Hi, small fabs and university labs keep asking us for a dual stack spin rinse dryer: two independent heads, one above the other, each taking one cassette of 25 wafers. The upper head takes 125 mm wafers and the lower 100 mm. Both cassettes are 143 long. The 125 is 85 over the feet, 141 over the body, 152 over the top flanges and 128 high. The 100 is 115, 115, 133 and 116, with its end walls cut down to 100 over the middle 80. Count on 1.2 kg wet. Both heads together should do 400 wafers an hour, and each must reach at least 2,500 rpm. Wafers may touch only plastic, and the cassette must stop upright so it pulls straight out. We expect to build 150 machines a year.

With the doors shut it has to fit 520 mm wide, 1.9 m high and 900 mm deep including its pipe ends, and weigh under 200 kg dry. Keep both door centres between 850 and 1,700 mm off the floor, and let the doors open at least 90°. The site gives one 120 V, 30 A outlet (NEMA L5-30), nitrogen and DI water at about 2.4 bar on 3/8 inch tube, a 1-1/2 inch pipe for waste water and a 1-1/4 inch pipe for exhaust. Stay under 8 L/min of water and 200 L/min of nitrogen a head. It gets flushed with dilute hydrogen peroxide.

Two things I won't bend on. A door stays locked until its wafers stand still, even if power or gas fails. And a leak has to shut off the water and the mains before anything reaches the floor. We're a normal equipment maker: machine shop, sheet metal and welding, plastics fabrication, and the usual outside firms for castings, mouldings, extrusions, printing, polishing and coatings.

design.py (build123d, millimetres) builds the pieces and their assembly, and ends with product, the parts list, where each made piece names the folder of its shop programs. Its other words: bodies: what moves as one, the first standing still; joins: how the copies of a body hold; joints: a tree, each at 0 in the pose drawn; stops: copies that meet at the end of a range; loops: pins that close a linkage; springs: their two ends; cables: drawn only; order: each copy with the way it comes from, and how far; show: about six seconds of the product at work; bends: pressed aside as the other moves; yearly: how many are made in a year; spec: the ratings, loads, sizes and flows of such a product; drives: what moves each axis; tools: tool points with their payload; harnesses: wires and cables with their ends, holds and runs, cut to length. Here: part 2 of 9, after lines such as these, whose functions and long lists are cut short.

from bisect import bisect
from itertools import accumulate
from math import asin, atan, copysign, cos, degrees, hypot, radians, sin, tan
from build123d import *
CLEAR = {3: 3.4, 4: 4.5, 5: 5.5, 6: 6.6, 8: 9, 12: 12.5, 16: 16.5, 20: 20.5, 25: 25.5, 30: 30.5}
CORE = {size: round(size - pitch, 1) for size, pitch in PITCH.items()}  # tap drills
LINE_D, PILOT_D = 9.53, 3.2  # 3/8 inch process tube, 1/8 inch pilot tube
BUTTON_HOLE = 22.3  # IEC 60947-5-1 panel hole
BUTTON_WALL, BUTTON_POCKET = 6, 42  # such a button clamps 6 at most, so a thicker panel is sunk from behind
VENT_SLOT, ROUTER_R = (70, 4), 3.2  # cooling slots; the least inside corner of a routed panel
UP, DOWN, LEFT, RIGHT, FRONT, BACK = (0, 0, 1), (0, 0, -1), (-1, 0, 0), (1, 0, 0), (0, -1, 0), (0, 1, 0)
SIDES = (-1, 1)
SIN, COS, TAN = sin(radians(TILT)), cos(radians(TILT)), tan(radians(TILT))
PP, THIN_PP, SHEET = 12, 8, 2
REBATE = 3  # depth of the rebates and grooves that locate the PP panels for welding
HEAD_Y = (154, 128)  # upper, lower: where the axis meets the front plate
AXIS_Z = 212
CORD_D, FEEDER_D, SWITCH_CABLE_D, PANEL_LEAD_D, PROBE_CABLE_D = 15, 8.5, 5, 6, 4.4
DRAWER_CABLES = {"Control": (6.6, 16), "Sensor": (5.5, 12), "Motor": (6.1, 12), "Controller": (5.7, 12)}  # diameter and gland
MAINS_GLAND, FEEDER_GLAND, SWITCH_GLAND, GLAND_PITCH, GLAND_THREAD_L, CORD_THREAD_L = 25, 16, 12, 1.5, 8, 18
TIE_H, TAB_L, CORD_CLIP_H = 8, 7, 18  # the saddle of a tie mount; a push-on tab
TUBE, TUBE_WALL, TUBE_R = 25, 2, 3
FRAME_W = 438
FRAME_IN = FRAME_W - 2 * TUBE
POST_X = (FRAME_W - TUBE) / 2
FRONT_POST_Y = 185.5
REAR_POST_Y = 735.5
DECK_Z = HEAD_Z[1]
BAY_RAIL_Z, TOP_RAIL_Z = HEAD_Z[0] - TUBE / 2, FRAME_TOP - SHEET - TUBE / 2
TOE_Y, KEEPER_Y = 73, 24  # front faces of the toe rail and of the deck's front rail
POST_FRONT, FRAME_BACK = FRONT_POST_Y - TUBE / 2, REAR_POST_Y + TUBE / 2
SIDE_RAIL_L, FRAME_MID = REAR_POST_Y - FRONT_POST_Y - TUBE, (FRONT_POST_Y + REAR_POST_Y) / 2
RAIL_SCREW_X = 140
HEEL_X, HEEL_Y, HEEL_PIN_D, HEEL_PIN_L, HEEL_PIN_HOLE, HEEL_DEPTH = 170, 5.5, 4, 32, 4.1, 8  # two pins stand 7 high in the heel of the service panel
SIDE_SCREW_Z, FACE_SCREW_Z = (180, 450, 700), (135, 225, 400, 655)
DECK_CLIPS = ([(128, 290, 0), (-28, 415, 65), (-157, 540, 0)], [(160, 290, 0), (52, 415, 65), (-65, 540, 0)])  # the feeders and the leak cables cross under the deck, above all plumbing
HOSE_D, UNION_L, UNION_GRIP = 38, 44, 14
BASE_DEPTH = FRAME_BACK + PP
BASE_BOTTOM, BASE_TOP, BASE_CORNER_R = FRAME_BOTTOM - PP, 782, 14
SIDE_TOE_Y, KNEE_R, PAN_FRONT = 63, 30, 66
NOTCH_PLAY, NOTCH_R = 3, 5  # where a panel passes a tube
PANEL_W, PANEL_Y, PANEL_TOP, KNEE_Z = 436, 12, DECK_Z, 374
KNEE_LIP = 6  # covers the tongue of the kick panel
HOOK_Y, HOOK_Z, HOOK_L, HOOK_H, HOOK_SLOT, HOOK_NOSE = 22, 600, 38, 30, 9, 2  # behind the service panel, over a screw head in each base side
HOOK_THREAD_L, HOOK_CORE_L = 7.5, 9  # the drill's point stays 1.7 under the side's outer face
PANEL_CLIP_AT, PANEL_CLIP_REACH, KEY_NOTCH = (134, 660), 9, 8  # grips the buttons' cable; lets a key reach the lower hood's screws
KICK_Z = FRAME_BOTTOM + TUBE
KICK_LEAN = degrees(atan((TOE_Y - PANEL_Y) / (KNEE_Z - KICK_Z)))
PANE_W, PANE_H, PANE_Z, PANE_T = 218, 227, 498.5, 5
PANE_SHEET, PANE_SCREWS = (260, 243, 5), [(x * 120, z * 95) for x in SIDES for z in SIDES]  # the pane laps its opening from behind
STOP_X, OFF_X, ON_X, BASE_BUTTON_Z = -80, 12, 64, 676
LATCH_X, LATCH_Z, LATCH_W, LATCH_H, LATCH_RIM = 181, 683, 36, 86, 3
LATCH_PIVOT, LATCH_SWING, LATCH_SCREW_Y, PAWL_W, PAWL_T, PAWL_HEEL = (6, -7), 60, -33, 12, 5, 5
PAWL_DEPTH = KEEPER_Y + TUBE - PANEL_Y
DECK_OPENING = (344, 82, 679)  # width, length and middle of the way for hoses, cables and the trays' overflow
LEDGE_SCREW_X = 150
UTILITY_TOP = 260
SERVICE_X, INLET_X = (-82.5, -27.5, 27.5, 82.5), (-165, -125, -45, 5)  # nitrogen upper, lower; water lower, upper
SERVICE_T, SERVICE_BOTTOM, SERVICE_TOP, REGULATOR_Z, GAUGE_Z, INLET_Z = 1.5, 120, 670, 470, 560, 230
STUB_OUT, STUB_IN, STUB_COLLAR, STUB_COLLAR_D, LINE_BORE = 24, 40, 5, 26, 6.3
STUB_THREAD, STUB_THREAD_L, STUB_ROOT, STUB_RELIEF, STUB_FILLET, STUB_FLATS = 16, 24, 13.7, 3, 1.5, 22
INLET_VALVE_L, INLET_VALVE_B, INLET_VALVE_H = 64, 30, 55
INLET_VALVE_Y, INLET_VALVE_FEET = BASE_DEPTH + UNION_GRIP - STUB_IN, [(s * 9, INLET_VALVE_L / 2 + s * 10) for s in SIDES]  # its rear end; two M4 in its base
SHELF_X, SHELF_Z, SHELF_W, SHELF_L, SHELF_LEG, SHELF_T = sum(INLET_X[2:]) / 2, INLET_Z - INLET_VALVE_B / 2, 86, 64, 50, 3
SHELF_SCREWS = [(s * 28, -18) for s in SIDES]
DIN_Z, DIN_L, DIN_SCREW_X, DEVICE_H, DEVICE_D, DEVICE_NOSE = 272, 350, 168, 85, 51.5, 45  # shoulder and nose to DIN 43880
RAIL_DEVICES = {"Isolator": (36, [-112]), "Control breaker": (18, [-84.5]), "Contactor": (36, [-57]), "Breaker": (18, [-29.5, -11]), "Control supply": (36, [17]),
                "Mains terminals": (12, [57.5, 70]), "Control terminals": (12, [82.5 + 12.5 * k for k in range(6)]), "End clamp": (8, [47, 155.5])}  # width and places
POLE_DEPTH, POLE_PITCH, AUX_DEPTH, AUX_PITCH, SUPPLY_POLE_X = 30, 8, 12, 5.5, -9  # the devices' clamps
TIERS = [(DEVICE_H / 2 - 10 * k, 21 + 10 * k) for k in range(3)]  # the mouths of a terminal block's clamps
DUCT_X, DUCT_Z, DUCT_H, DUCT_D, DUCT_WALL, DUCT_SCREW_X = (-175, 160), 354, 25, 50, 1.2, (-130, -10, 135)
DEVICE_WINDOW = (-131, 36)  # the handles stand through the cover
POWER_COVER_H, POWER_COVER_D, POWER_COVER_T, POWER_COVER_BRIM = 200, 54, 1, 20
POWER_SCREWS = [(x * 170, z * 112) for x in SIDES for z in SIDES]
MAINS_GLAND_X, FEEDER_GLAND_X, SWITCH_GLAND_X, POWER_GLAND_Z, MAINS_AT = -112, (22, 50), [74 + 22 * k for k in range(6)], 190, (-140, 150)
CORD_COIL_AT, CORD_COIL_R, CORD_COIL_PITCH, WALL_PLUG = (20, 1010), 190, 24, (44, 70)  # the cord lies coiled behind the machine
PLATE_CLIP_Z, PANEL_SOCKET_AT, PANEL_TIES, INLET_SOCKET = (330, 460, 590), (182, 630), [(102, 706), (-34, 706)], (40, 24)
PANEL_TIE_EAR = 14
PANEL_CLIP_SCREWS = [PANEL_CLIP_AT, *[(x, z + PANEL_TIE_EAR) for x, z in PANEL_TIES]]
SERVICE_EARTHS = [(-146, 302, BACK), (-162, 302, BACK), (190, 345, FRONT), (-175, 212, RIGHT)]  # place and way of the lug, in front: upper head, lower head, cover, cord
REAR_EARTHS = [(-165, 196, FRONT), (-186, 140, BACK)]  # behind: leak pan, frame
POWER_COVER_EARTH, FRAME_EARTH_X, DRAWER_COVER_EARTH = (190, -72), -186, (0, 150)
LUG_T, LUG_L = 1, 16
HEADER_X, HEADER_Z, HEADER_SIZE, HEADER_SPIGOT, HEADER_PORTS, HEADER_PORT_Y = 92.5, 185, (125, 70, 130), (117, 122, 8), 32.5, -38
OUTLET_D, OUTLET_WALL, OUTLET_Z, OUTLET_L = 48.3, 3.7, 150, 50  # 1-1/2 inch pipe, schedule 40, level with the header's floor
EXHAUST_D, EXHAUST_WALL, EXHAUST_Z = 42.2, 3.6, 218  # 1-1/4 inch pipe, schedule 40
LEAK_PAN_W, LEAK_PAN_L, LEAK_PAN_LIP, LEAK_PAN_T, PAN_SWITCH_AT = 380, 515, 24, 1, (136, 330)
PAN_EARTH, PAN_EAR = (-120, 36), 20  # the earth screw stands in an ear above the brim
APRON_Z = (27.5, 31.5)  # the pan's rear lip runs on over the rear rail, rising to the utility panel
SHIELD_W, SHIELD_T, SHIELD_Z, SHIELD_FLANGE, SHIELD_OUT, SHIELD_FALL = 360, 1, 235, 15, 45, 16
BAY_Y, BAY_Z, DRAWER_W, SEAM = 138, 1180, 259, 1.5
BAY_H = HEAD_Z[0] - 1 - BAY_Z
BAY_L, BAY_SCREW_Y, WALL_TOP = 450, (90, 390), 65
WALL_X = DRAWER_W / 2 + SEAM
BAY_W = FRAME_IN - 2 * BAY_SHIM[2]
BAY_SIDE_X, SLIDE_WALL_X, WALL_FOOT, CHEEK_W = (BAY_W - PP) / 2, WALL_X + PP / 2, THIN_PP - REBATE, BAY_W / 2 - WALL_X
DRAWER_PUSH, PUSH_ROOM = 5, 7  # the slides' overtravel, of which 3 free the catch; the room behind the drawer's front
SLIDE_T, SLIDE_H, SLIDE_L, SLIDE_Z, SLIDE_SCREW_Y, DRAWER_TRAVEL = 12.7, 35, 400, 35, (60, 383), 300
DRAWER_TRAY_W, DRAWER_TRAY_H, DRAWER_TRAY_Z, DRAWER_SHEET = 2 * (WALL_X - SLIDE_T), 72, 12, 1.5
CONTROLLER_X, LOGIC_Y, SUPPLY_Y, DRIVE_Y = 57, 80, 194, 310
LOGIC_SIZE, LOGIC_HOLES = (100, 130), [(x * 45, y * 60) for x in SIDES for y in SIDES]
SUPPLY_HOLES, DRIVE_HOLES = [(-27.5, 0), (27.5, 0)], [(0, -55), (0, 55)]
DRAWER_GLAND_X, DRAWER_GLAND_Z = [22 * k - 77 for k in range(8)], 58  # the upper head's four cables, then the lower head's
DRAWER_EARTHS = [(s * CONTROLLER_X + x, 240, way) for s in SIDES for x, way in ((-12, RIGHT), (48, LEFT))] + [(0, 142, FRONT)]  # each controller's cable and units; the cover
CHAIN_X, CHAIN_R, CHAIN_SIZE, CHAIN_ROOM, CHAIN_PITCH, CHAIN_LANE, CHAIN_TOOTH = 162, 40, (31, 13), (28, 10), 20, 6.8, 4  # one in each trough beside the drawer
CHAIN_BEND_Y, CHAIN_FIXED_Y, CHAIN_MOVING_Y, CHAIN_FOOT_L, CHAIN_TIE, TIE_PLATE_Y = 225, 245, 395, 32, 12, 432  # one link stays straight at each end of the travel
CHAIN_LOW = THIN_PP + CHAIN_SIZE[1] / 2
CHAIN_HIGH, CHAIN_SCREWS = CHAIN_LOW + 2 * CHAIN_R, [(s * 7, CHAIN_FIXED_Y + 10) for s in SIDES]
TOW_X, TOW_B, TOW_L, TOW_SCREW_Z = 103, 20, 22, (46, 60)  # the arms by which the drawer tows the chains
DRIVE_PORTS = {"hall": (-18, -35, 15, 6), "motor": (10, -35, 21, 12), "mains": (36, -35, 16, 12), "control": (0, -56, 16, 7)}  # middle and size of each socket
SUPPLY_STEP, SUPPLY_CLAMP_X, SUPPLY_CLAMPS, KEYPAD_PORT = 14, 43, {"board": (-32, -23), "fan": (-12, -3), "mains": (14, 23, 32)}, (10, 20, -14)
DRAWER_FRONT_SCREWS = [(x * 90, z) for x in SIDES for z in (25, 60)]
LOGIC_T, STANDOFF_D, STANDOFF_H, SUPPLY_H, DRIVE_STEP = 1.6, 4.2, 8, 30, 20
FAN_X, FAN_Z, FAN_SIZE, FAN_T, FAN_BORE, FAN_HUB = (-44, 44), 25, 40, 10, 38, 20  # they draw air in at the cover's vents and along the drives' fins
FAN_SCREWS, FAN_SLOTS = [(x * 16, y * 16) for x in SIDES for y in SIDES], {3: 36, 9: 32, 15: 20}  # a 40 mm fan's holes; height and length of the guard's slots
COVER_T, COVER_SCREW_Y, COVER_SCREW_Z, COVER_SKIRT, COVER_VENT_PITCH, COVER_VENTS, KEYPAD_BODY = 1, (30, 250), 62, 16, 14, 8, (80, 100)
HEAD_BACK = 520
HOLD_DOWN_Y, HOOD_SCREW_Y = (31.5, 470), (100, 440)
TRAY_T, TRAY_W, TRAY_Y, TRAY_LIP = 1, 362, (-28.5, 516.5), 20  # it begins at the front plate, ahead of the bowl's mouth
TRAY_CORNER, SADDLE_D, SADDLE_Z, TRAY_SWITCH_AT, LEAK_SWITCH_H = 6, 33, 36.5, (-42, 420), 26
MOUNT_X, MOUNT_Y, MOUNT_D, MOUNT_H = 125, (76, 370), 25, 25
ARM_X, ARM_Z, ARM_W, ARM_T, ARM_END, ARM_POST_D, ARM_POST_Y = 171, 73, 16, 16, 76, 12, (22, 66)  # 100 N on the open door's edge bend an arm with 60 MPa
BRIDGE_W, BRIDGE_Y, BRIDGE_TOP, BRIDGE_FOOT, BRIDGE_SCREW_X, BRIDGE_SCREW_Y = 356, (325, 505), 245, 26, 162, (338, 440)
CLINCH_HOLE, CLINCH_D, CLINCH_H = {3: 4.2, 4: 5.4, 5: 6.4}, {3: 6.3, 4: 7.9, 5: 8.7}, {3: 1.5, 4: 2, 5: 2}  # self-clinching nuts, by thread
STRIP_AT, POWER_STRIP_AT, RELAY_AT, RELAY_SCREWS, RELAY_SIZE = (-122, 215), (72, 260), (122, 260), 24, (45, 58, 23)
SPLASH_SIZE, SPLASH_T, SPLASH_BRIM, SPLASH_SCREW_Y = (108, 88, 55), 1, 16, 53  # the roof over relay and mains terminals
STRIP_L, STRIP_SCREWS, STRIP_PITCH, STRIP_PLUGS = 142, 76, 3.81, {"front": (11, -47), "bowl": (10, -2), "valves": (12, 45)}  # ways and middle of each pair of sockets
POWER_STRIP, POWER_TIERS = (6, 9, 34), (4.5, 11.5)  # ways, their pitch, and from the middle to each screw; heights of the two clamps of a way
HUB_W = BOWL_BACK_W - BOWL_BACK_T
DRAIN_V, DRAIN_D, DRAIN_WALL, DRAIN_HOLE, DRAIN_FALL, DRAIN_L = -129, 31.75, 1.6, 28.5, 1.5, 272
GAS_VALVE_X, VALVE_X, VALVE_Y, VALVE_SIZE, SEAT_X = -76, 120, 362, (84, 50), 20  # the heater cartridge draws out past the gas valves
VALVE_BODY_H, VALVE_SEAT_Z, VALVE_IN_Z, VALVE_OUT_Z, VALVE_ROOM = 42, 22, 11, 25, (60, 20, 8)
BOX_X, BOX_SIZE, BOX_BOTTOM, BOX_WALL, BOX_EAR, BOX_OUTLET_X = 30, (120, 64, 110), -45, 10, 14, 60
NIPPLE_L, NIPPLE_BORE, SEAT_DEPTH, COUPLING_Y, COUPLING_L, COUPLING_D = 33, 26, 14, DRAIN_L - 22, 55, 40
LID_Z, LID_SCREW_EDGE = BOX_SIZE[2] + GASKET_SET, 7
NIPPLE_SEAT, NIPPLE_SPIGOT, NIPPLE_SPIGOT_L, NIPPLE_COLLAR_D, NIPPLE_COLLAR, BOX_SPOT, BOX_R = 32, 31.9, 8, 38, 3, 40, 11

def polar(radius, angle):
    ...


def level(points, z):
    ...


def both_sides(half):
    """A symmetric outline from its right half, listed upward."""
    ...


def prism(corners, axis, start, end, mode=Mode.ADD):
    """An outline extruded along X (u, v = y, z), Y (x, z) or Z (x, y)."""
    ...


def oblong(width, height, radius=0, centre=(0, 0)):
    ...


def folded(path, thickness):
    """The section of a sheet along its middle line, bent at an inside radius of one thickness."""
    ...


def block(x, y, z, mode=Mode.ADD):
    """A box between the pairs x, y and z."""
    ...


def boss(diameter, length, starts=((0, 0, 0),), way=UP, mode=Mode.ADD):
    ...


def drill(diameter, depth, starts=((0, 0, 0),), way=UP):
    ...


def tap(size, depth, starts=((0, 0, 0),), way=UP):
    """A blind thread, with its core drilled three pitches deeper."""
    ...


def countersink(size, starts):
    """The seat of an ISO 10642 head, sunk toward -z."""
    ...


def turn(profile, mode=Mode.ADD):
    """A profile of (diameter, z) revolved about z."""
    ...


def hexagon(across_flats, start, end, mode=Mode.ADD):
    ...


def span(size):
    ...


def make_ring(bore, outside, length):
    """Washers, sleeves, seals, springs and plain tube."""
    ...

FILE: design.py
# ================================================================ base
def make_left_base_side():
    """Grooved inside for the deck strip; the groove's ends lie behind the posts."""
    top = BASE_TOP - BASE_BOTTOM
    with BuildPart() as side:
        prism([(SIDE_TOE_Y, 0), (BASE_DEPTH, 0), (BASE_DEPTH, top), (0, top, BASE_CORNER_R), (0, KNEE_Z - BASE_BOTTOM, KNEE_R), (SIDE_TOE_Y, KICK_Z - PP - BASE_BOTTOM)], "X", *span(PP))
        drill(CLEAR[5], PP, [(-PP / 2, y, z - BASE_BOTTOM) for y in (FRONT_POST_Y, REAR_POST_Y) for z in SIDE_SCREW_Z], RIGHT)
        with BuildSketch(Plane.YZ.offset(PP / 2)):
            with Locations((FRAME_MID, DECK_Z - PP / 2 - BASE_BOTTOM)):
                SlotCenterToCenter(SIDE_RAIL_L, PP)
        extrude(amount=-REBATE, mode=Mode.SUBTRACT)
        with BuildSketch(Plane.YZ):
            with Locations(*[(HEAD_Y[1] + y, top) for y in HOOD_SCREW_Y]):
                SlotCenterToCenter(2 * (BASE_TOP - DECK_Z) - PP, KEY_NOTCH, rotation=90)
        extrude(amount=PP / 2, both=True, mode=Mode.SUBTRACT)
        hook = [(PP / 2, PANEL_Y + PP + HOOK_Y, HOOK_Z - BASE_BOTTOM)]
        drill(5, HOOK_THREAD_L, hook, LEFT)
        drill(CORE[5], HOOK_CORE_L, hook, LEFT)
    return side.part


def make_right_base_side():
    with BuildPart() as side:
        mirror(make_left_base_side(), Plane.YZ)
    return side.part


def make_bottom_pan():
    notch = 2 * (TUBE + NOTCH_PLAY)
    with BuildPart() as pan:
        block(span(FRAME_W), (0, FRAME_BACK - PAN_FRONT), (0, PP))
        for s in SIDES:
            prism(oblong(notch, TUBE + 2 * NOTCH_PLAY, NOTCH_R, (s * FRAME_W / 2, FRONT_POST_Y - PAN_FRONT)), "Z", 0, PP, Mode.SUBTRACT)
            prism(oblong(notch, notch, NOTCH_R, (s * FRAME_W / 2, FRAME_BACK - PAN_FRONT)), "Z", 0, PP, Mode.SUBTRACT)
        drill(CLEAR[5], PP, [(s * RAIL_SCREW_X, y - PAN_FRONT, 0) for s in SIDES for y in (FRONT_POST_Y, REAR_POST_Y)])
    return pan.part


LEDGE_SCREWS = [(s * LEDGE_SCREW_X, TUBE / 2) for s in SIDES]


def make_deck():
    """Full width ahead of the posts; the rest slides in between them."""
    ear, neck, clips = POST_FRONT - 1 - KEEPER_Y, FRAME_IN / 2 - 1, [(x, y - KEEPER_Y) for row in DECK_CLIPS for x, y, _ in row]
    with BuildPart() as deck:
        prism(both_sides([(FRAME_W / 2, 0), (FRAME_W / 2, ear), (neck, ear, ROUTER_R), (neck, FRAME_BACK - KEEPER_Y)]), "Z", 0, PP)
        prism(oblong(*DECK_OPENING[:2], 8, (0, DECK_OPENING[2] - KEEPER_Y)), "Z", 0, PP, Mode.SUBTRACT)
        drill(CLEAR[5], PP, [(s * RAIL_SCREW_X, y - KEEPER_Y, 0) for s in SIDES for y in (*(HEAD_Y[1] + y for y in HOLD_DOWN_Y), REAR_POST_Y)])
        drill(CLEAR[5], PP, level(LEDGE_SCREWS, 0))
        countersink(5, level(LEDGE_SCREWS, PP))
        drill(CLEAR[4], PP, level(clips, 0))
        countersink(4, level(clips, PP))
    return deck.part


def make_deck_strip():
    with BuildPart() as strip:
        block(span(TUBE + REBATE), span(SIDE_RAIL_L - 2), (0, PP))
    return strip.part


def make_service_panel():
    """Lies with its face at z = 0 and its knee, which is rebated for the kick panel, at y = 0."""
    with BuildPart() as panel:
        block(span(PANEL_W), (0, PANEL_TOP - KNEE_Z), (-PP, 0))
        block(span(PANEL_W), (0, REBATE), (-PP, -KNEE_LIP), Mode.SUBTRACT)
        prism(oblong(PANE_W, PANE_H, ROUTER_R, (0, PANE_Z - KNEE_Z)), "Z", -PP, 0, Mode.SUBTRACT)
        for s in SIDES:
            prism(oblong(LATCH_W - 2 * LATCH_RIM + 0.5, LATCH_H - 2 * LATCH_RIM + 0.5, ROUTER_R, (s * LATCH_X, LATCH_Z - KNEE_Z)), "Z", -PP, 0, Mode.SUBTRACT)
        buttons = [(x, BASE_BUTTON_Z - KNEE_Z, -PP) for x in (STOP_X, OFF_X, ON_X)]
        drill(BUTTON_HOLE, PP, buttons)
        drill(BUTTON_POCKET, PP - BUTTON_WALL, buttons)
        tap(3, 8, [(x, PANE_Z + z - KNEE_Z, -PP) for x, z in PANE_SCREWS] + [(x, z - KNEE_Z, -PP) for x, z in PANEL_CLIP_SCREWS])
    return panel.part


def make_panel_hook():
    """Keeps the unlatched panel upright until it is lifted off its heel pins."""
    with BuildPart() as hook:
        prism([(0, -HOOK_NOSE), (HOOK_L, -HOOK_NOSE, 3), (HOOK_L, HOOK_H / 2, 3), (0, HOOK_H)], "Z", *span(THIN_PP))
        with BuildSketch():
            with Locations((HOOK_Y, -HOOK_NOSE)):
                SlotCenterToCenter(2 * HOOK_NOSE + 1, HOOK_SLOT, rotation=90)
        extrude(amount=THIN_PP / 2, both=True, mode=Mode.SUBTRACT)
    return hook.part


def make_panel_tie():
    """Screwed on, as no adhesive holds on PP."""
    with BuildPart() as mount:
        add(make_tie_mount())
        block((0, PANEL_TIE_EAR + 5), span(10), (0, 2))
        drill(CLEAR[3], 2, [(PANEL_TIE_EAR, 0, 0)])
    return mount.part


def make_panel_clip():
    """A P-clip; the cable runs along y."""
    eye = [(PANEL_CLIP_REACH, -5, PANEL_LEAD_D / 2 + 1.5)]
    with BuildPart() as clip:
        block((-4, PANEL_CLIP_REACH), span(10), (0, 2))
        boss(PANEL_LEAD_D + 2.5, 10, eye, BACK)
        drill(PANEL_LEAD_D, 10, eye, BACK)
        drill(CLEAR[3], 2)
    return clip.part


def make_kick_panel():
    """Slopes back from the knee, where a tongue locates it; its heel stands on the toe rail, over two pins."""
    knee, bevel = hypot(TOE_Y - PANEL_Y, KNEE_Z - KICK_Z), PP * tan(radians(KICK_LEAN))
    length = knee + REBATE / cos(radians(KICK_LEAN))
    with BuildPart() as panel:
        prism([(0, 0), (length, 0), (length - bevel, -PP), (-bevel, -PP)], "X", *span(PANEL_W))
        with Locations(Pos(0, knee) * Rot(-KICK_LEAN, 0, 0)):
            block(span(PANEL_W), (0, PP), (-KNEE_LIP, PP), Mode.SUBTRACT)
        with Locations(Rot(-KICK_LEAN, 0, 0)):
            drill(CLEAR[5], HEEL_DEPTH + 1, [(s * HEEL_X, -1, -HEEL_Y) for s in SIDES], BACK)
    return panel.part


def make_pane():
    with BuildPart() as pane:
        prism(oblong(*PANE_SHEET), "Z", 0, PANE_T)
        drill(4, PANE_T, level(PANE_SCREWS, 0))
    return pane.part


def make_back_panel():
    with BuildPart() as panel:
        block(span(FRAME_W), (0, PP), (0, DECK_Z - UTILITY_TOP - 1))
        drill(CLEAR[5], PP, [(s * POST_X, 0, z - UTILITY_TOP - 1) for s in SIDES for z in FACE_SCREW_Z[2:]], BACK)
    return panel.part


def make_utility_panel():
    with BuildPart() as panel:
        block(span(FRAME_W), (0, PP), (0, UTILITY_TOP - BASE_BOTTOM))
        drill(CLEAR[5], PP, [(s * POST_X, 0, z - BASE_BOTTOM) for s in SIDES for z in FACE_SCREW_Z[:2]], BACK)
        drill(CLEAR[16], PP, [(x, 0, INLET_Z - BASE_BOTTOM) for x in INLET_X], BACK)
        drill(CLEAR[6], PP, [(SHELF_X + x, 0, SHELF_Z + z - BASE_BOTTOM) for x, z in SHELF_SCREWS], BACK)
        drill(CLEAR[MAINS_GLAND], PP, [(MAINS_AT[0], 0, MAINS_AT[1] - BASE_BOTTOM)], BACK)
        drill(OUTLET_D + 0.2, PP, [(HEADER_X, 0, OUTLET_Z - BASE_BOTTOM)], BACK)
        drill(EXHAUST_D + 0.2, PP, [(HEADER_X, 0, EXHAUST_Z - BASE_BOTTOM)], BACK)
        prism(oblong(*HEADER_SPIGOT, (HEADER_X, HEADER_Z - BASE_BOTTOM)), "Y", 0, REBATE, Mode.SUBTRACT)
    return panel.part


def make_inlet_stub():
    """A bulkhead with a 3/8 inch tube end on each side, for compression or flare unions; a spanner holds it by the collar's flats."""
    with BuildPart() as stub:
        turn([(LINE_BORE, STUB_OUT), (LINE_D - 0.6, STUB_OUT), (LINE_D, STUB_OUT - 0.3), (LINE_D, STUB_COLLAR, STUB_FILLET), (STUB_COLLAR_D, STUB_COLLAR), (STUB_COLLAR_D, 0), (STUB_ROOT, 0), (STUB_ROOT, -STUB_RELIEF),
              (STUB_THREAD, -STUB_RELIEF), (STUB_THREAD, 1 - STUB_THREAD_L), (STUB_THREAD - 2, -STUB_THREAD_L), (LINE_D, -STUB_THREAD_L, STUB_FILLET), (LINE_D, 0.3 - STUB_IN), (LINE_D - 0.6, -STUB_IN), (LINE_BORE, -STUB_IN)])
        block(span(STUB_FLATS), span(2 * STUB_COLLAR_D), (-STUB_IN, STUB_OUT), Mode.INTERSECT)
    return stub.part


def make_inlet_union():
    """A straight compression union; the ferrule in its first nut grips the stub."""
    with BuildPart() as union:
        boss(14, UNION_L)
        for start, end in ((0, UNION_GRIP), (UNION_L / 2 - 3, UNION_L / 2 + 3), (UNION_L - UNION_GRIP, UNION_L)):
            hexagon(17, start, end)
        drill(LINE_BORE, UNION_L)
        drill(LINE_D, UNION_GRIP)
    return union.part


def make_inlet_valve():
    """Grips the stub like a union, and shuts the water off ahead of every other joint; its coil stands along y."""
    with BuildPart() as valve:
        block(span(INLET_VALVE_B), span(INLET_VALVE_B), (UNION_GRIP + 2, INLET_VALVE_L - UNION_GRIP - 2))
        boss(14, INLET_VALVE_L)
        for start in (0, INLET_VALVE_L - UNION_GRIP):
            hexagon(17, start, start + UNION_GRIP)
        boss(INLET_VALVE_B - 2, INLET_VALVE_H, [(0, 0, INLET_VALVE_L / 2)], BACK)
        boss(12, INLET_SOCKET[1], [(0, INLET_SOCKET[0], INLET_VALVE_L / 2)])  # M12 socket
        drill(LINE_BORE, INLET_VALVE_L)
        drill(LINE_D, UNION_GRIP)
        drill(4, 10, [(x, -INLET_VALVE_B / 2, z) for x, z in INLET_VALVE_FEET], BACK)
    return valve.part


INLET_VALVE_SCREWS = [(middle + x - SHELF_X, INLET_VALVE_Y - along - FRAME_BACK) for middle in INLET_X[2:] for x, along in INLET_VALVE_FEET]


def make_inlet_bracket():
    """Carries both water valves on the utility panel, so that the stubs carry nothing. Wide holes let the valves find the stubs before they are screwed down."""
    t = SHELF_T
    with BuildPart() as bracket:
        prism(folded([(-SHELF_L, -t / 2), (-t / 2, -t / 2), (-t / 2, -SHELF_LEG)], t), "X", *span(SHELF_W))
        drill(CLEAR[5], t, level(INLET_VALVE_SCREWS, 0), DOWN)
        drill(CLINCH_HOLE[5], t, [(x, 0, z) for x, z in SHELF_SCREWS], FRONT)
    return bracket.part


def make_drain_header():
    """Parts the waste: water leaves at its floor, nitrogen at its top. Its open back is welded into the utility panel."""
    width, depth, height = HEADER_SIZE
    with BuildPart() as header:
        block(span(width), (-depth, 0), span(height))
        prism(oblong(*HEADER_SPIGOT), "Y", 0, REBATE)
        prism(oblong(width - 2 * BOX_WALL, height - 2 * BOX_WALL, BOX_R), "Y", BOX_WALL - depth, REBATE, Mode.SUBTRACT)
        drill(NIPPLE_SEAT, SEAT_DEPTH, [(s * HEADER_PORTS, HEADER_PORT_Y, height / 2) for s in SIDES], DOWN)
    return header.part


def welded_tray(across, along, lip, t, apron=()):
    """Four lips bent up from a sheet; a square post is welded into each corner. Apron: how the rear lip runs on."""
    with BuildPart() as tray:
        for axis, (near, far), (start, end), tail in (("Y", across, along, ()), ("X", along, across, apron)):
            prism(folded([(near + t / 2, lip), (near + t / 2, t / 2), (far - t / 2, t / 2), *(tail or [(far - t / 2, lip)])], t), axis, start + TRAY_CORNER, end - TRAY_CORNER)
    return tray.part


def corners_of(across, along):
    return [(x - a * TRAY_CORNER / 2, y - b * TRAY_CORNER / 2) for x, a in zip(across, SIDES) for y, b in zip(along, SIDES)]


def corner_post(height):
    """Floor, bends and lips all end on it, so the tray is tight up to its brim."""
    with BuildPart() as post:
        block(span(TRAY_CORNER), span(TRAY_CORNER), (0, height))
    return post.part


def make_tray_corner():
    return corner_post(TRAY_LIP)


def make_pan_corner():
    return corner_post(LEAK_PAN_LIP)


def make_leak_pan():
    """Lies between the low rails, under regulators and hoses, with an apron under inlets and drain header; holds 4 litres."""
    x, z = PAN_EARTH
    apron = list(zip(((LEAK_PAN_L - LEAK_PAN_T) / 2, FRAME_BACK - 0.5 - FRAME_MID), APRON_Z))
    with BuildPart() as pan:
        add(welded_tray(span(LEAK_PAN_W), span(LEAK_PAN_L), LEAK_PAN_LIP, LEAK_PAN_T, apron))
        prism([(x + c[0], *c[1:]) for c in both_sides([(PAN_EAR / 2, LEAK_PAN_LIP), (PAN_EAR / 2, z + PAN_EAR / 2, 3)])], "Y", -LEAK_PAN_L / 2, LEAK_PAN_T - LEAK_PAN_L / 2)
        drill(CLINCH_HOLE[4], LEAK_PAN_T, [(x, -LEAK_PAN_L / 2, z)], BACK)
    return pan.part


def make_drip_shield():
    """Seam-welded behind the service plate: leads what drips from gauges and regulators over the cable glands into the leak pan."""
    t = SHIELD_T
    with BuildPart() as shield:
        prism(folded([(t / 2, SHIELD_FLANGE), (t / 2, 0), (SHIELD_OUT, -SHIELD_FALL)], t), "X", *span(SHIELD_W))
    return shield.part


def make_leak_switch():
    """Water enters by the slots over its foot and lifts the float inside."""
    with BuildPart() as switch:
        turn([(0, 0), (38, 0), (38, 18, 2), (12, 18), (10, LEAK_SWITCH_H), (0, LEAK_SWITCH_H)])
        with Locations((0, 0, 4)), PolarLocations(19, 8):
            Box(8, 6, 6, mode=Mode.SUBTRACT)
    return switch.part


def make_hose_nipple():
    with BuildPart() as nipple:
        turn([(NIPPLE_BORE, -NIPPLE_SPIGOT_L), (NIPPLE_SPIGOT, -NIPPLE_SPIGOT_L), (NIPPLE_SPIGOT, 0), (NIPPLE_COLLAR_D, 0), (NIPPLE_COLLAR_D, NIPPLE_COLLAR),
              (DRAIN_D, NIPPLE_COLLAR), (DRAIN_D, NIPPLE_L - 3), (DRAIN_D - 2, NIPPLE_L), (NIPPLE_BORE, NIPPLE_L)])
    return nipple.part


PLATE_CLIPS = [*[[(row[0][0], z) for z in PLATE_CLIP_Z] for row in DECK_CLIPS], [(PANEL_SOCKET_AT[0], z) for z in PLATE_CLIP_Z[:2]]]  # feeders, leak cables, button cable


def make_service_plate():
    """Lies with its face at z = 0 and its lower edge at y = 0."""
    def holes(diameter, points):
        drill(diameter, SERVICE_T, [(x, z - SERVICE_BOTTOM, 0) for x, z in points], DOWN)

    with BuildPart() as plate:
        prism(oblong(PANEL_W, SERVICE_TOP - SERVICE_BOTTOM, 3, (0, (SERVICE_TOP - SERVICE_BOTTOM) / 2)), "Z", -SERVICE_T, 0)
        holes(CLEAR[5], [(s * POST_X, z) for s in SIDES for z in FACE_SCREW_Z])
        holes(BUTTON_HOLE, [(x, REGULATOR_Z) for x in SERVICE_X])
        holes(CLEAR[16], [(x, GAUGE_Z) for x in SERVICE_X] + [(x, POWER_GLAND_Z) for x in FEEDER_GLAND_X] + [PANEL_SOCKET_AT])
        holes(CLEAR[SWITCH_GLAND], [(x, POWER_GLAND_Z) for x in SWITCH_GLAND_X])
        holes(CLEAR[4], sum(PLATE_CLIPS, []))
        holes(CLEAR[MAINS_GLAND], [(MAINS_GLAND_X, POWER_GLAND_Z)])
        holes(CLINCH_HOLE[4], [(x, DIN_Z + z) for x, z in POWER_SCREWS] + [(s * DIN_SCREW_X, DIN_Z) for s in SIDES] + [(x, DUCT_Z) for x in DUCT_SCREW_X] + [earth[:2] for earth in SERVICE_EARTHS + REAR_EARTHS])
    return plate.part


def make_power_cover():
    """A hat section over the mains gear; the base sides close its ends."""
    half, t, (left, right) = POWER_COVER_H / 2, POWER_COVER_T, DEVICE_WINDOW
    with BuildPart() as cover:
        prism(folded([(-half - POWER_COVER_BRIM, t / 2), (-half, t / 2), (-half, POWER_COVER_D), (half, POWER_COVER_D), (half, t / 2), (half + POWER_COVER_BRIM, t / 2)], t), "X", *span(PANEL_W))
        drill(CLEAR[4], t, level(POWER_SCREWS, 0))
        drill(CLINCH_HOLE[4], t, [(*POWER_COVER_EARTH, POWER_COVER_D - t / 2)])
        prism(oblong(right - left, DEVICE_NOSE + 1, 1, ((left + right) / 2, 0)), "Z", 0, POWER_COVER_D + t, Mode.SUBTRACT)
    return cover.part

def make_din_rail():
    """EN 60715 top hat rail, 35 x 7.5."""
    with BuildPart() as rail:
        prism(both_sides([(13.5, 0), (13.5, 6.5), (17.5, 6.5), (17.5, 7.5), (12.5, 7.5), (12.5, 1)]), "X", *span(DIN_L))
        drill(CLEAR[4], 1, [(s * DIN_SCREW_X, 0, 0) for s in SIDES])
    return rail.part


def rail_housing(width, steps):
    """A stepped case that clips on the top hat rail."""
    prism(both_sides([(steps[0][0], 4), *steps]), "X", *span(width))
    prism(both_sides([(15.5, 4), (15.5, 6.5), (17.5, 6.5), (17.5, 7.5)]), "X", *span(width), Mode.SUBTRACT)


def in_row(count, pitch, middle=0):
    return [middle + (k - (count - 1) / 2) * pitch for k in range(count)]


def make_rail_device(width, aux=0, poles=SIDES, pole_x=0):
    """Isolator, breaker, contactor or supply, with its handle, flag or lamp. Poles: the sides with clamps for live and neutral; aux: the small clamps on top."""
    nose = DEVICE_D + 20
    with BuildPart() as device:
        rail_housing(width, [(DEVICE_H / 2, DEVICE_D), (DEVICE_NOSE / 2, DEVICE_D), (DEVICE_NOSE / 2, nose)])
        block(span(width - 6), (0, 8), (nose, nose + 5))
        for s in poles:
            drill(6.5, 10, [(x, s * DEVICE_H / 2, POLE_DEPTH) for x in in_row(2, POLE_PITCH, pole_x)], (0, -s, 0))
        if aux:
            drill(3.5, 8, [(x, DEVICE_H / 2, AUX_DEPTH) for x in in_row(aux, AUX_PITCH)], FRONT)
    return device.part


def make_rail_terminals(width):
    """Three tiers, each with a screw clamp at both ends."""
    with BuildPart() as terminals:
        rail_housing(width, [corner for y, z in TIERS for corner in ((y, z + 5), (y - 10, z + 5))][:-1])
        for s in SIDES:
            drill(6, 2, [(0, s * (y - 5), z + 5) for y, z in TIERS], DOWN)
            drill(4.5, 8, [(0, s * y, z) for y, z in TIERS], (0, -s, 0))
    return terminals.part


def make_wire_duct():
    """Fingers are broken out over each device; the other slots are not drawn."""
    gaps = [(x, min(width + 1, 24)) for name, (width, places) in RAIL_DEVICES.items() if name != "End clamp" for x in places] + [(x, 20) for x, *_ in SERVICE_EARTHS[:2]]
    with BuildPart() as duct:
        block(DUCT_X, span(DUCT_H), (0, DUCT_D))
        block(DUCT_X, span(DUCT_H - 2 * DUCT_WALL), (DUCT_WALL, DUCT_D), Mode.SUBTRACT)
        for x, width in gaps:
            block((x - width / 2, x + width / 2), (-DUCT_H / 2, 0), (5, DUCT_D), Mode.SUBTRACT)
        drill(CLEAR[4], DUCT_WALL, [(x, 0, 0) for x in DUCT_SCREW_X])
    return duct.part


def make_duct_lid():
    with BuildPart() as lid:
        block(DUCT_X, span(DUCT_H + 2 * DUCT_WALL), (-3, DUCT_WALL))
        block(DUCT_X, span(DUCT_H), (-3, 0), Mode.SUBTRACT)
    return lid.part


def make_end_clamp(width):
    with BuildPart() as clamp:
        rail_housing(width, [(24, 20), (10, 35)])
        drill(5, 8, [(0, 0, 35)], DOWN)
    return clamp.part


def make_earth_lug(bore):
    """A ring terminal for one wire; its crimp barrel points along x."""
    barrel = bore + 2 * LUG_T
    mouth = [(LUG_L, 0, barrel / 2 + 0.1)]
    with BuildPart() as lug:
        boss(8, LUG_T)
        block((0, LUG_L), span(barrel + 0.4), (0, LUG_T))
        boss(barrel, 9, mouth, LEFT)
        drill(bore, 9, mouth, LEFT)
        drill(4.3, LUG_T)
    return lug.part


def make_earth_screw():
    """Its toothed washer is captive, so that it can neither be left out nor drop among live parts."""
    with BuildPart() as screw:
        add(make_ring(4.3, 8, LUG_T))
        with PolarLocations(4, 11):
            Box(2, 0.6, 4 * LUG_T, mode=Mode.SUBTRACT)
        add(Pos(0, 0, LUG_T) * make_screw("ISO7380 M4x6"))
    return screw.part


def make_wall_plug():
    """Three locking blades on a round grip; the cord enters at z = 0."""
    diameter, length = WALL_PLUG
    with BuildPart() as plug:
        turn([(0, 0), (26, 0), (26, 14), (diameter, 24), (diameter, length, 3), (0, length)])
        with Locations((0, 0, length + 10)), PolarLocations(11, 3):
            Box(1.8, 10, 20)
    return plug.part


def make_regulator():
    """Bonnet and knob pass through the plate; the inlet is below, outlet and gauge port above."""
    with BuildPart() as regulator:
        turn([(0, -55), (45, -55), (45, 0), (22, 0), (22, 12), (20, 12), (20, 40, 3), (0, 40)])
        boss(18, 76, [(0, -38, -35)], BACK)
        boss(8, 30, [(0, 0, -14)], BACK)
    return regulator.part


def make_gauge():
    with BuildPart() as gauge:
        turn([(0, -24), (8, -24), (8, -14), (16, -14), (16, 0), (50, 0), (50, 24), (45, 24), (45, 22), (0, 22)])
    return gauge.part


# ================================================================ latches and buttons
def make_latch_body():
    width, height = LATCH_W - 2 * LATCH_RIM, LATCH_H - 2 * LATCH_RIM
    pivot_y, pivot_z = LATCH_PIVOT
    stop_y = lambda z: pivot_y - 5 / cos(radians(LATCH_SWING)) + (z - pivot_z) * tan(radians(LATCH_SWING))
    with BuildPart() as body:
        prism(oblong(LATCH_W, LATCH_H, 3), "Z", 0, 2)
        prism(oblong(width, height, 3), "Z", -18, 0)
        block(span(24), (-37, 35), (-14, 2), Mode.SUBTRACT)
        prism([(stop_y(-14), -14), (stop_y(-18), -18), (pivot_y + 5, -18), (pivot_y + 5, -14)], "X", *span(12), Mode.SUBTRACT)
        block(span(24), (18, 35), (-18, -14), Mode.SUBTRACT)
        block(span(17), (17.5, 28), (-18, 1.5))  # the sprung trigger that catches the lever, drawn fast to the body
        drill(4.1, width, [(-width / 2, *LATCH_PIVOT)], RIGHT)
        block(span(24), (-37, -29), (-14, -5))
        drill(4, 10, [(0, LATCH_SCREW_Y, -18)])
    return body.part


def make_latch_lever():
    pivot_y, pivot_z = LATCH_PIVOT
    with BuildPart() as lever:
        block(span(22), (-36, 12), (-2, 2.5))
        boss(11, 23.6, [(-11.8, *LATCH_PIVOT)], RIGHT)
        boss(4, 29, [(-14.5, *LATCH_PIVOT)], RIGHT)
        block(span(10), (pivot_y - 5, pivot_y + 5), (-PAWL_DEPTH, pivot_z))
        drill(4, 10, [(0, pivot_y, -PAWL_DEPTH)])
    return lever.part


def make_latch_pawl():
    """Bears behind the keeper rail and ends under the deck, so that the panel can't be lifted off its pins."""
    with BuildPart() as pawl:
        block(span(PAWL_W), (-PAWL_HEEL, DECK_Z - PP - 2 - LATCH_Z - LATCH_PIVOT[0]), (-PAWL_T, 0))
        fillet(pawl.edges().filter_by(Axis.Z), 2)
        drill(CLEAR[4], PAWL_T, way=DOWN)
    return pawl.part


def make_latch_bracket():
    with BuildPart() as bracket:
        prism(both_sides([(17.5, -8), (17.5, 0), (15.5, 0), (15.5, -6)]), "Y", *span(12))
        drill(CLEAR[4], 2, [(0, 0, -8)])
    return bracket.part


def make_button_body(collar, bore):
    """A 22 mm push button: bezel, threaded barrel and contacts."""
    with BuildPart() as body:
        turn([(0, -42), (19, -42), (19, -22), (22, -22), (22, 0), (29, 0), (29, collar, (29 - bore) / 4), (bore, collar), (bore, collar - 7), (8, collar - 7), (8, -12), (14, -12), (14, -17), (0, -17)])
        drill(3.5, 8, [(x, 0, -42) for x in span(POLE_PITCH)])
    return body.part


def plunger(collar, bore):
    return [(0, -14), (13.6, -14), (13.6, -12), (7.8, -12), (7.8, collar - 3), (bore - 0.6, collar - 3)]


def make_button_cap(collar, bore):
    with BuildPart() as cap:
        turn(plunger(collar, bore) + [(bore - 0.6, collar + 1, 1.5), (0, collar + 1)])
    return cap.part


def make_mushroom(collar, bore):
    with BuildPart() as cap:
        turn(plunger(collar, bore) + [(bore - 0.6, collar + 4), (40, collar + 5), (40, collar + 12, 4), (22, collar + 14), (0, collar + 14)])
    return cap.part


def make_panel_nut(size=22):
    with BuildPart() as nut:
        hexagon(size + 4, 0, 4)
        drill(size, 4)
    return nut.part


# ================================================================ drawer
def make_bay_floor():
    """Rebated for the sides and grooved for the slide walls; two tongues enter the cheeks."""
    with BuildPart() as floor:
        prism(both_sides([(WALL_X, PUSH_ROOM, ROUTER_R), (WALL_X, -REBATE), (BAY_W / 2, -REBATE), (BAY_W / 2, BAY_L)]), "Z", 0, THIN_PP)
        with Locations(*[(s * x, 0) for s in SIDES for x in (SLIDE_WALL_X, BAY_SIDE_X)]):
            block(span(PP), (-REBATE, BAY_L), (WALL_FOOT, THIN_PP), Mode.SUBTRACT)
        drill(3, THIN_PP, [(s * CHAIN_X + x, y, 0) for s in SIDES for x, foot in CHAIN_SCREWS for y in (foot, TIE_PLATE_Y)])
    return floor.part


def make_bay_side():
    with BuildPart() as side:
        block(span(PP), (-REBATE, BAY_L), (WALL_FOOT, BAY_H))
        prism(oblong(TUBE + 2 * NOTCH_PLAY, 2 * (TUBE + NOTCH_PLAY), NOTCH_R, (FRONT_POST_Y - BAY_Y - PP, BAY_H)), "X", *span(PP), Mode.SUBTRACT)
        drill(CLEAR[5], PP, [(-PP / 2, y, BAY_RAIL_Z - BAY_Z) for y in BAY_SCREW_Y], RIGHT)
    return side.part


def make_slide_wall():
    with BuildPart() as wall:
        block(span(PP), (-REBATE, BAY_L), (WALL_FOOT, WALL_TOP))
        drill(CLEAR[4], PP, [(-PP / 2, y, SLIDE_Z) for y in SLIDE_SCREW_Y], RIGHT)
    return wall.part


def make_bay_cheek():
    """Its back is rebated all round, so that it takes floor, side and slide wall on either hand."""
    with BuildPart() as cheek:
        block(span(CHEEK_W), (0, PP - REBATE), (0, BAY_H))
        block(span(CHEEK_W - 2 * PP), (0, PP), (THIN_PP, BAY_H - THIN_PP))
    return cheek.part


def make_drawer_front():
    with BuildPart() as front:
        block(span(DRAWER_W), (0, PP), (0, BAY_H - 1))
        tap(3, 8, [(x, PP, DRAWER_TRAY_Z + z) for x, z in DRAWER_FRONT_SCREWS], FRONT)
    return front.part


def make_slide_channel():
    """The fixed member; z points from the wall to the drawer."""
    with BuildPart() as channel:
        block(span(SLIDE_H), (PUSH_ROOM, SLIDE_L + DRAWER_PUSH), (0, SLIDE_T - 1))
        block(span(28.2), (SLIDE_L - 3 - 85 - DRAWER_TRAVEL, SLIDE_L - 3 + DRAWER_PUSH), (4.9, 9.1), Mode.SUBTRACT)
        block(span(20.2), (0, SLIDE_L - 3 + DRAWER_PUSH), (4.9, SLIDE_T), Mode.SUBTRACT)
        drill(4, 4.9, [(0, y, 0) for y in SLIDE_SCREW_Y])
    return channel.part


def make_slide_runner():
    with BuildPart() as runner:
        block(span(20), (0, SLIDE_L - 3), (5, SLIDE_T))
        block(span(28), (SLIDE_L - 3 - 85, SLIDE_L - 3), (5, 9))
        drill(4, 6, [(0, y, SLIDE_T) for y in SLIDE_SCREW_Y], DOWN)
    return runner.part


def make_drawer_tray():
    t, half, height = DRAWER_SHEET, DRAWER_TRAY_W / 2, DRAWER_TRAY_H
    relief = 2 * t + 1
    with BuildPart() as tray:
        prism(folded([(t / 2 - half, height - 3), (t / 2 - half, t / 2), (half - t / 2, t / 2), (half - t / 2, height - 3)], t), "Y", relief, SLIDE_L - relief)
        prism(folded([(t / 2, height), (t / 2, t / 2), (SLIDE_L - t / 2, t / 2), (SLIDE_L - t / 2, height)], t), "X", relief - half, half - relief)
        drill(CLEAR[4], 2 * half, [(-half, y, SLIDE_Z - DRAWER_TRAY_Z) for y in SLIDE_SCREW_Y], RIGHT)
        drill(CLINCH_HOLE[3], 2 * half, [(-half, y, COVER_SCREW_Z) for y in COVER_SCREW_Y], RIGHT)
        drill(CLEAR[3], t, [(x, 0, z) for x, z in DRAWER_FRONT_SCREWS], BACK)
        for k, (_, size) in enumerate(DRAWER_CABLES.values()):
            drill(CLEAR[size], t, [(x, SLIDE_L, DRAWER_GLAND_Z) for x in DRAWER_GLAND_X[k::4]], FRONT)
        drill(CLINCH_HOLE[4], t, [(s * TOW_X, SLIDE_L, z) for s in SIDES for z in TOW_SCREW_Z], FRONT)
        with BuildSketch(Plane.XZ.offset(-SLIDE_L)), Locations(*[(x, FAN_Z) for x in FAN_X]):
            with Locations(*FAN_SCREWS):
                Circle(CLEAR[3] / 2)
            for rise, length in FAN_SLOTS.items():
                with Locations((0, rise), (0, -rise)):
                    SlotOverall(length, VENT_SLOT[1])
        extrude(amount=t, mode=Mode.SUBTRACT)
        drill(CLINCH_HOLE[4], t, [(x, y, 0) for x, y, _ in DRAWER_EARTHS])
        for s in SIDES:
            drill(STANDOFF_D, t, [(s * CONTROLLER_X + x, LOGIC_Y + y, 0) for x, y in LOGIC_HOLES])
            drill(CLEAR[3], t, [(s * CONTROLLER_X + x, middle + y, 0) for middle, holes in ((SUPPLY_Y, SUPPLY_HOLES), (DRIVE_Y, DRIVE_HOLES)) for x, y in holes])
    return tray.part


def make_drawer_cover():
    t, half = COVER_T, (DRAWER_TRAY_W + COVER_T) / 2
    with BuildPart() as cover:
        prism(folded([(-half, -COVER_SKIRT), (-half, t / 2), (half, t / 2), (half, -COVER_SKIRT)], t), "Y", 0, SLIDE_L)
        drill(CLEAR[3], 2 * half + t, [(-half - t / 2, y, COVER_SCREW_Z - DRAWER_TRAY_H) for y in COVER_SCREW_Y], RIGHT)
        drill(CLINCH_HOLE[4], t, [(*DRAWER_COVER_EARTH, 0)])
        with BuildSketch():
            with Locations(*[(s * CONTROLLER_X, LOGIC_Y) for s in SIDES]):
                RectangleRounded(KEYPAD_BODY[0] + 0.5, KEYPAD_BODY[1] + 0.5, 2)
            with Locations(*[(s * CONTROLLER_X, DRIVE_Y) for s in SIDES]), GridLocations(0, COVER_VENT_PITCH, 1, COVER_VENTS):
                SlotOverall(*VENT_SLOT)
        extrude(amount=t, mode=Mode.SUBTRACT)
    return cover.part


def make_logic_board():
    with BuildPart() as board:
        prism(oblong(*LOGIC_SIZE, 2), "Z", 0, LOGIC_T)
        drill(3.2, LOGIC_T, level(LOGIC_HOLES, 0))
    return board.part


def make_power_supply():
    with BuildPart() as supply:
        block(span(99), span(82), (0, SUPPLY_H))
        block((37, 49.5), span(82), (SUPPLY_STEP, SUPPLY_H), Mode.SUBTRACT)
        drill(3.5, 8, [(SUPPLY_CLAMP_X, y, SUPPLY_STEP) for row in SUPPLY_CLAMPS.values() for y in row], DOWN)
        drill(3, 6, level(SUPPLY_HOLES, 0))
    return supply.part


def make_motor_drive():
    """Fins behind, a step with the sockets in front."""
    with BuildPart() as drive:
        block(span(100), span(130), (0, 48))
        with Locations((0, 0, 48)), GridLocations(12, 0, 8, 1):
            Box(8, 130, 28, mode=Mode.SUBTRACT)
        block(span(100), (-65, -25), (DRIVE_STEP, 48), Mode.SUBTRACT)
        for x, y, length, width in DRIVE_PORTS.values():
            prism(oblong(length, width, 0, (x, y)), "Z", DRIVE_STEP - 8, DRIVE_STEP, Mode.SUBTRACT)
        drill(3, 6, level(DRIVE_HOLES, 0))
    return drive.part


def make_fan():
    """Blows out through its face at z = 0, where four struts carry the hub."""
    with BuildPart() as fan:
        prism(oblong(FAN_SIZE, FAN_SIZE, 3), "Z", 0, FAN_T)
        drill(FAN_BORE, FAN_T)
        drill(CLEAR[3], FAN_T, level(FAN_SCREWS, 0))
        boss(FAN_HUB, FAN_T - 1)
        with Locations((0, 0, 1)), PolarLocations((FAN_HUB + FAN_BORE) / 4, 4, 45):
            Box(FAN_HUB / 2 + 1, 2, 2)
        with Locations((0, 0, FAN_T / 2 + 1)), PolarLocations((FAN_HUB + FAN_BORE) / 4 - 1.5, 7):
            Box(FAN_HUB / 2, 8, 0.8, rotation=(35, 0, 0))
    return fan.part


def make_tie_mount():
    """The wires run along y, over the saddle that the tie passes through."""
    with BuildPart() as mount:
        prism(oblong(19, 19, 2), "Z", 0, 3)
        block(span(6), span(9), (3, TIE_H))
        block(span(6), span(5), (TIE_H - 3.5, TIE_H - 1.5), Mode.SUBTRACT)
    return mount.part


def tie_teeth(start, end, low, high, middle=0):
    """A tooth under each cable of a chain, to tie it to."""
    for lane in in_row(len(DRAWER_CABLES), CHAIN_LANE, middle):
        prism(oblong(CHAIN_TOOTH, end - start, 0, (lane, (start + end) / 2)), "Z", low, high)


def make_energy_chain():
    """A one-piece band: the strap inside the bend flexes, and the ribs on it abut where it runs straight; cables are pressed in between their fingers.
    It lies as with the drawer shut; its bend rolls forward by half the drawer's travel."""
    def run(size, mode, radius=CHAIN_R):
        width, height = size
        with BuildSketch(Plane.YZ) as section:
            with Locations(middle):
                Circle(radius + height / 2)
                Circle(radius - height / 2, mode=Mode.SUBTRACT)
                Rectangle(2 * radius, 4 * radius, align=(Align.MIN, Align.CENTER), mode=Mode.SUBTRACT)
            for s, end in ends.items():
                with Locations((CHAIN_BEND_Y, middle[1] + s * radius)):
                    Rectangle(end - CHAIN_BEND_Y, height, align=(Align.MIN, Align.CENTER))
        extrude(section.sketch, width / 2, both=True, mode=mode)

    middle, ends = (CHAIN_BEND_Y, CHAIN_LOW + CHAIN_R), dict(zip(SIDES, (CHAIN_FIXED_Y, CHAIN_MOVING_Y)))
    outer, root = CHAIN_R + (CHAIN_SIZE[1] - CHAIN_ROOM[1]) / 2, CHAIN_FIXED_Y + CHAIN_FOOT_L - CHAIN_TIE
    with BuildPart() as chain:
        run(CHAIN_SIZE, Mode.ADD)
        run(CHAIN_ROOM, Mode.SUBTRACT)
        run((CHAIN_TOOTH, CHAIN_SIZE[1]), Mode.SUBTRACT, outer)
        straight = [Pos(0, y, middle[1] + s * outer) for s, end in ends.items() for y in range(CHAIN_BEND_Y + CHAIN_PITCH // 2, end - 5, CHAIN_PITCH)]
        for gap, places in ((0.5, straight), (6, [Pos(0, *middle) * Rot(angle, 0, 0) * Pos(0, 0, outer) for angle in range(18, 180, 36)])):
            with Locations(*places):
                Box(CHAIN_SIZE[0], gap, CHAIN_SIZE[1], mode=Mode.SUBTRACT)
        block(span(CHAIN_SIZE[0]), (CHAIN_FIXED_Y, root), (THIN_PP, THIN_PP + 3))
        tie_teeth(root, root + CHAIN_TIE, THIN_PP + 1.5, THIN_PP + 3)
        drill(CLEAR[3], 3, level(CHAIN_SCREWS, THIN_PP))
        countersink(3, level(CHAIN_SCREWS, THIN_PP + 3))
    return chain.part


def make_tie_plate():
    screws = [(x, 0) for x, _ in CHAIN_SCREWS]
    with BuildPart() as plate:
        block(span(CHAIN_SIZE[0]), span(CHAIN_TIE), (0, 3))
        tie_teeth(-1.5 * CHAIN_TIE, 0, 1.5, 3)
        drill(CLEAR[3], 3, level(screws, 0))
        countersink(3, level(screws, 3))
    return plate.part


def make_right_tow_arm():
    """Screwed behind the drawer, it reaches over the slide wall. The chain's end piece clips into its two holes, and each cable is tied to a tooth."""
    top, root, (near, far), (inner, outer) = CHAIN_HIGH - CHAIN_SIZE[1] / 2 - DRAWER_TRAY_Z, CHAIN_TIE / 2, in_row(2, TOW_B, TOW_X), in_row(2, CHAIN_SIZE[0], CHAIN_X)
    with BuildPart() as arm:
        prism(folded([(SHEET / 2, TOW_SCREW_Z[0] - 8), (SHEET / 2, top - SHEET / 2), (TOW_L, top - SHEET / 2)], SHEET), "X", near, far)
        prism([(far, root), (WALL_X - 6, root, 3), (WALL_X - 6, -TOW_L, 3), (outer, -TOW_L, 3), (outer, root, 3), (inner, root, 1), (inner, TOW_L, 3), (far, TOW_L)], "Z", top - SHEET, top)
        tie_teeth(root, root + CHAIN_TIE, top - SHEET, top, CHAIN_X)
        drill(CLEAR[3], SHEET, [(CHAIN_X + x, -14, top) for x, _ in CHAIN_SCREWS], DOWN)
        drill(CLEAR[4], SHEET, [(TOW_X, 0, z) for z in TOW_SCREW_Z], BACK)
    return arm.part


def make_left_tow_arm():
    with BuildPart() as arm:
        mirror(make_right_tow_arm(), Plane.YZ)
    return arm.part


def make_keypad():
    with BuildPart() as keypad:
        prism(oblong(96, 116, 4), "Z", 0, 3)
        prism(oblong(*KEYPAD_BODY, 2), "Z", -14, 0)
        prism(oblong(12.5, 6, 0, KEYPAD_PORT[:2]), "Z", KEYPAD_PORT[2], KEYPAD_PORT[2] + 6, Mode.SUBTRACT)
        block(span(70), (22, 46), (2, 3), Mode.SUBTRACT)
        with Locations((0, -20, 3)), GridLocations(19, 19, 4, 3):
            Box(13, 13, 1.6)
    return keypad.part


# ================================================================ head: board, hood and back
def on_board(x, v, w):
    """A point of the tilted bowl frame, as seen from the head board."""
    return x, v * SIN - w * COS, AXIS_Z + v * COS + w * SIN


HOLD_DOWNS = [(s * RAIL_SCREW_X, y) for s in SIDES for y in HOLD_DOWN_Y]
MOUNTS = [(s * MOUNT_X, y) for s in SIDES for y in MOUNT_Y]
ARM_POSTS = [(s * ARM_X, y) for s in SIDES for y in ARM_POST_Y]
BRIDGE_SCREWS = [(s * BRIDGE_SCREW_X, y) for s in SIDES for y in BRIDGE_SCREW_Y]
TERMINAL_SCREWS = [(x, y + s * pitch) for (x, y), pitch in ((STRIP_AT, STRIP_SCREWS), (POWER_STRIP_AT, POWER_STRIP[2]), (RELAY_AT, RELAY_SCREWS)) for s in SIDES]
SPLASH_SCREWS = [(RELAY_AT[0], RELAY_AT[1] + s * SPLASH_SCREW_Y) for s in SIDES]
BOX_SCREWS = [(BOX_X + s * (BOX_SIZE[0] + BOX_EAR) / 2, z) for z in (PP / 2, 55) for s in SIDES]
LID_SCREWS = [(s * (BOX_SIZE[0] / 2 - LID_SCREW_EDGE), y) for s in SIDES for y in (LID_SCREW_EDGE, BOX_SIZE[1] - LID_SCREW_EDGE)]
DRAIN_START = on_board(0, DRAIN_V, HUB_W)
DRAIN_WAY = (0, *polar(1, -DRAIN_FALL))
BOX_INLET = (-BOX_X, 1, DRAIN_START[2] - (HEAD_BACK + 1 - DRAIN_START[1]) * tan(radians(DRAIN_FALL)) - BOX_BOTTOM)
PROBE_AT = (-BOX_X, BOX_SIZE[1] / 2)
WATER_IN = (VALVE_X + SEAT_X, BRIDGE_TOP + VALVE_IN_Z)
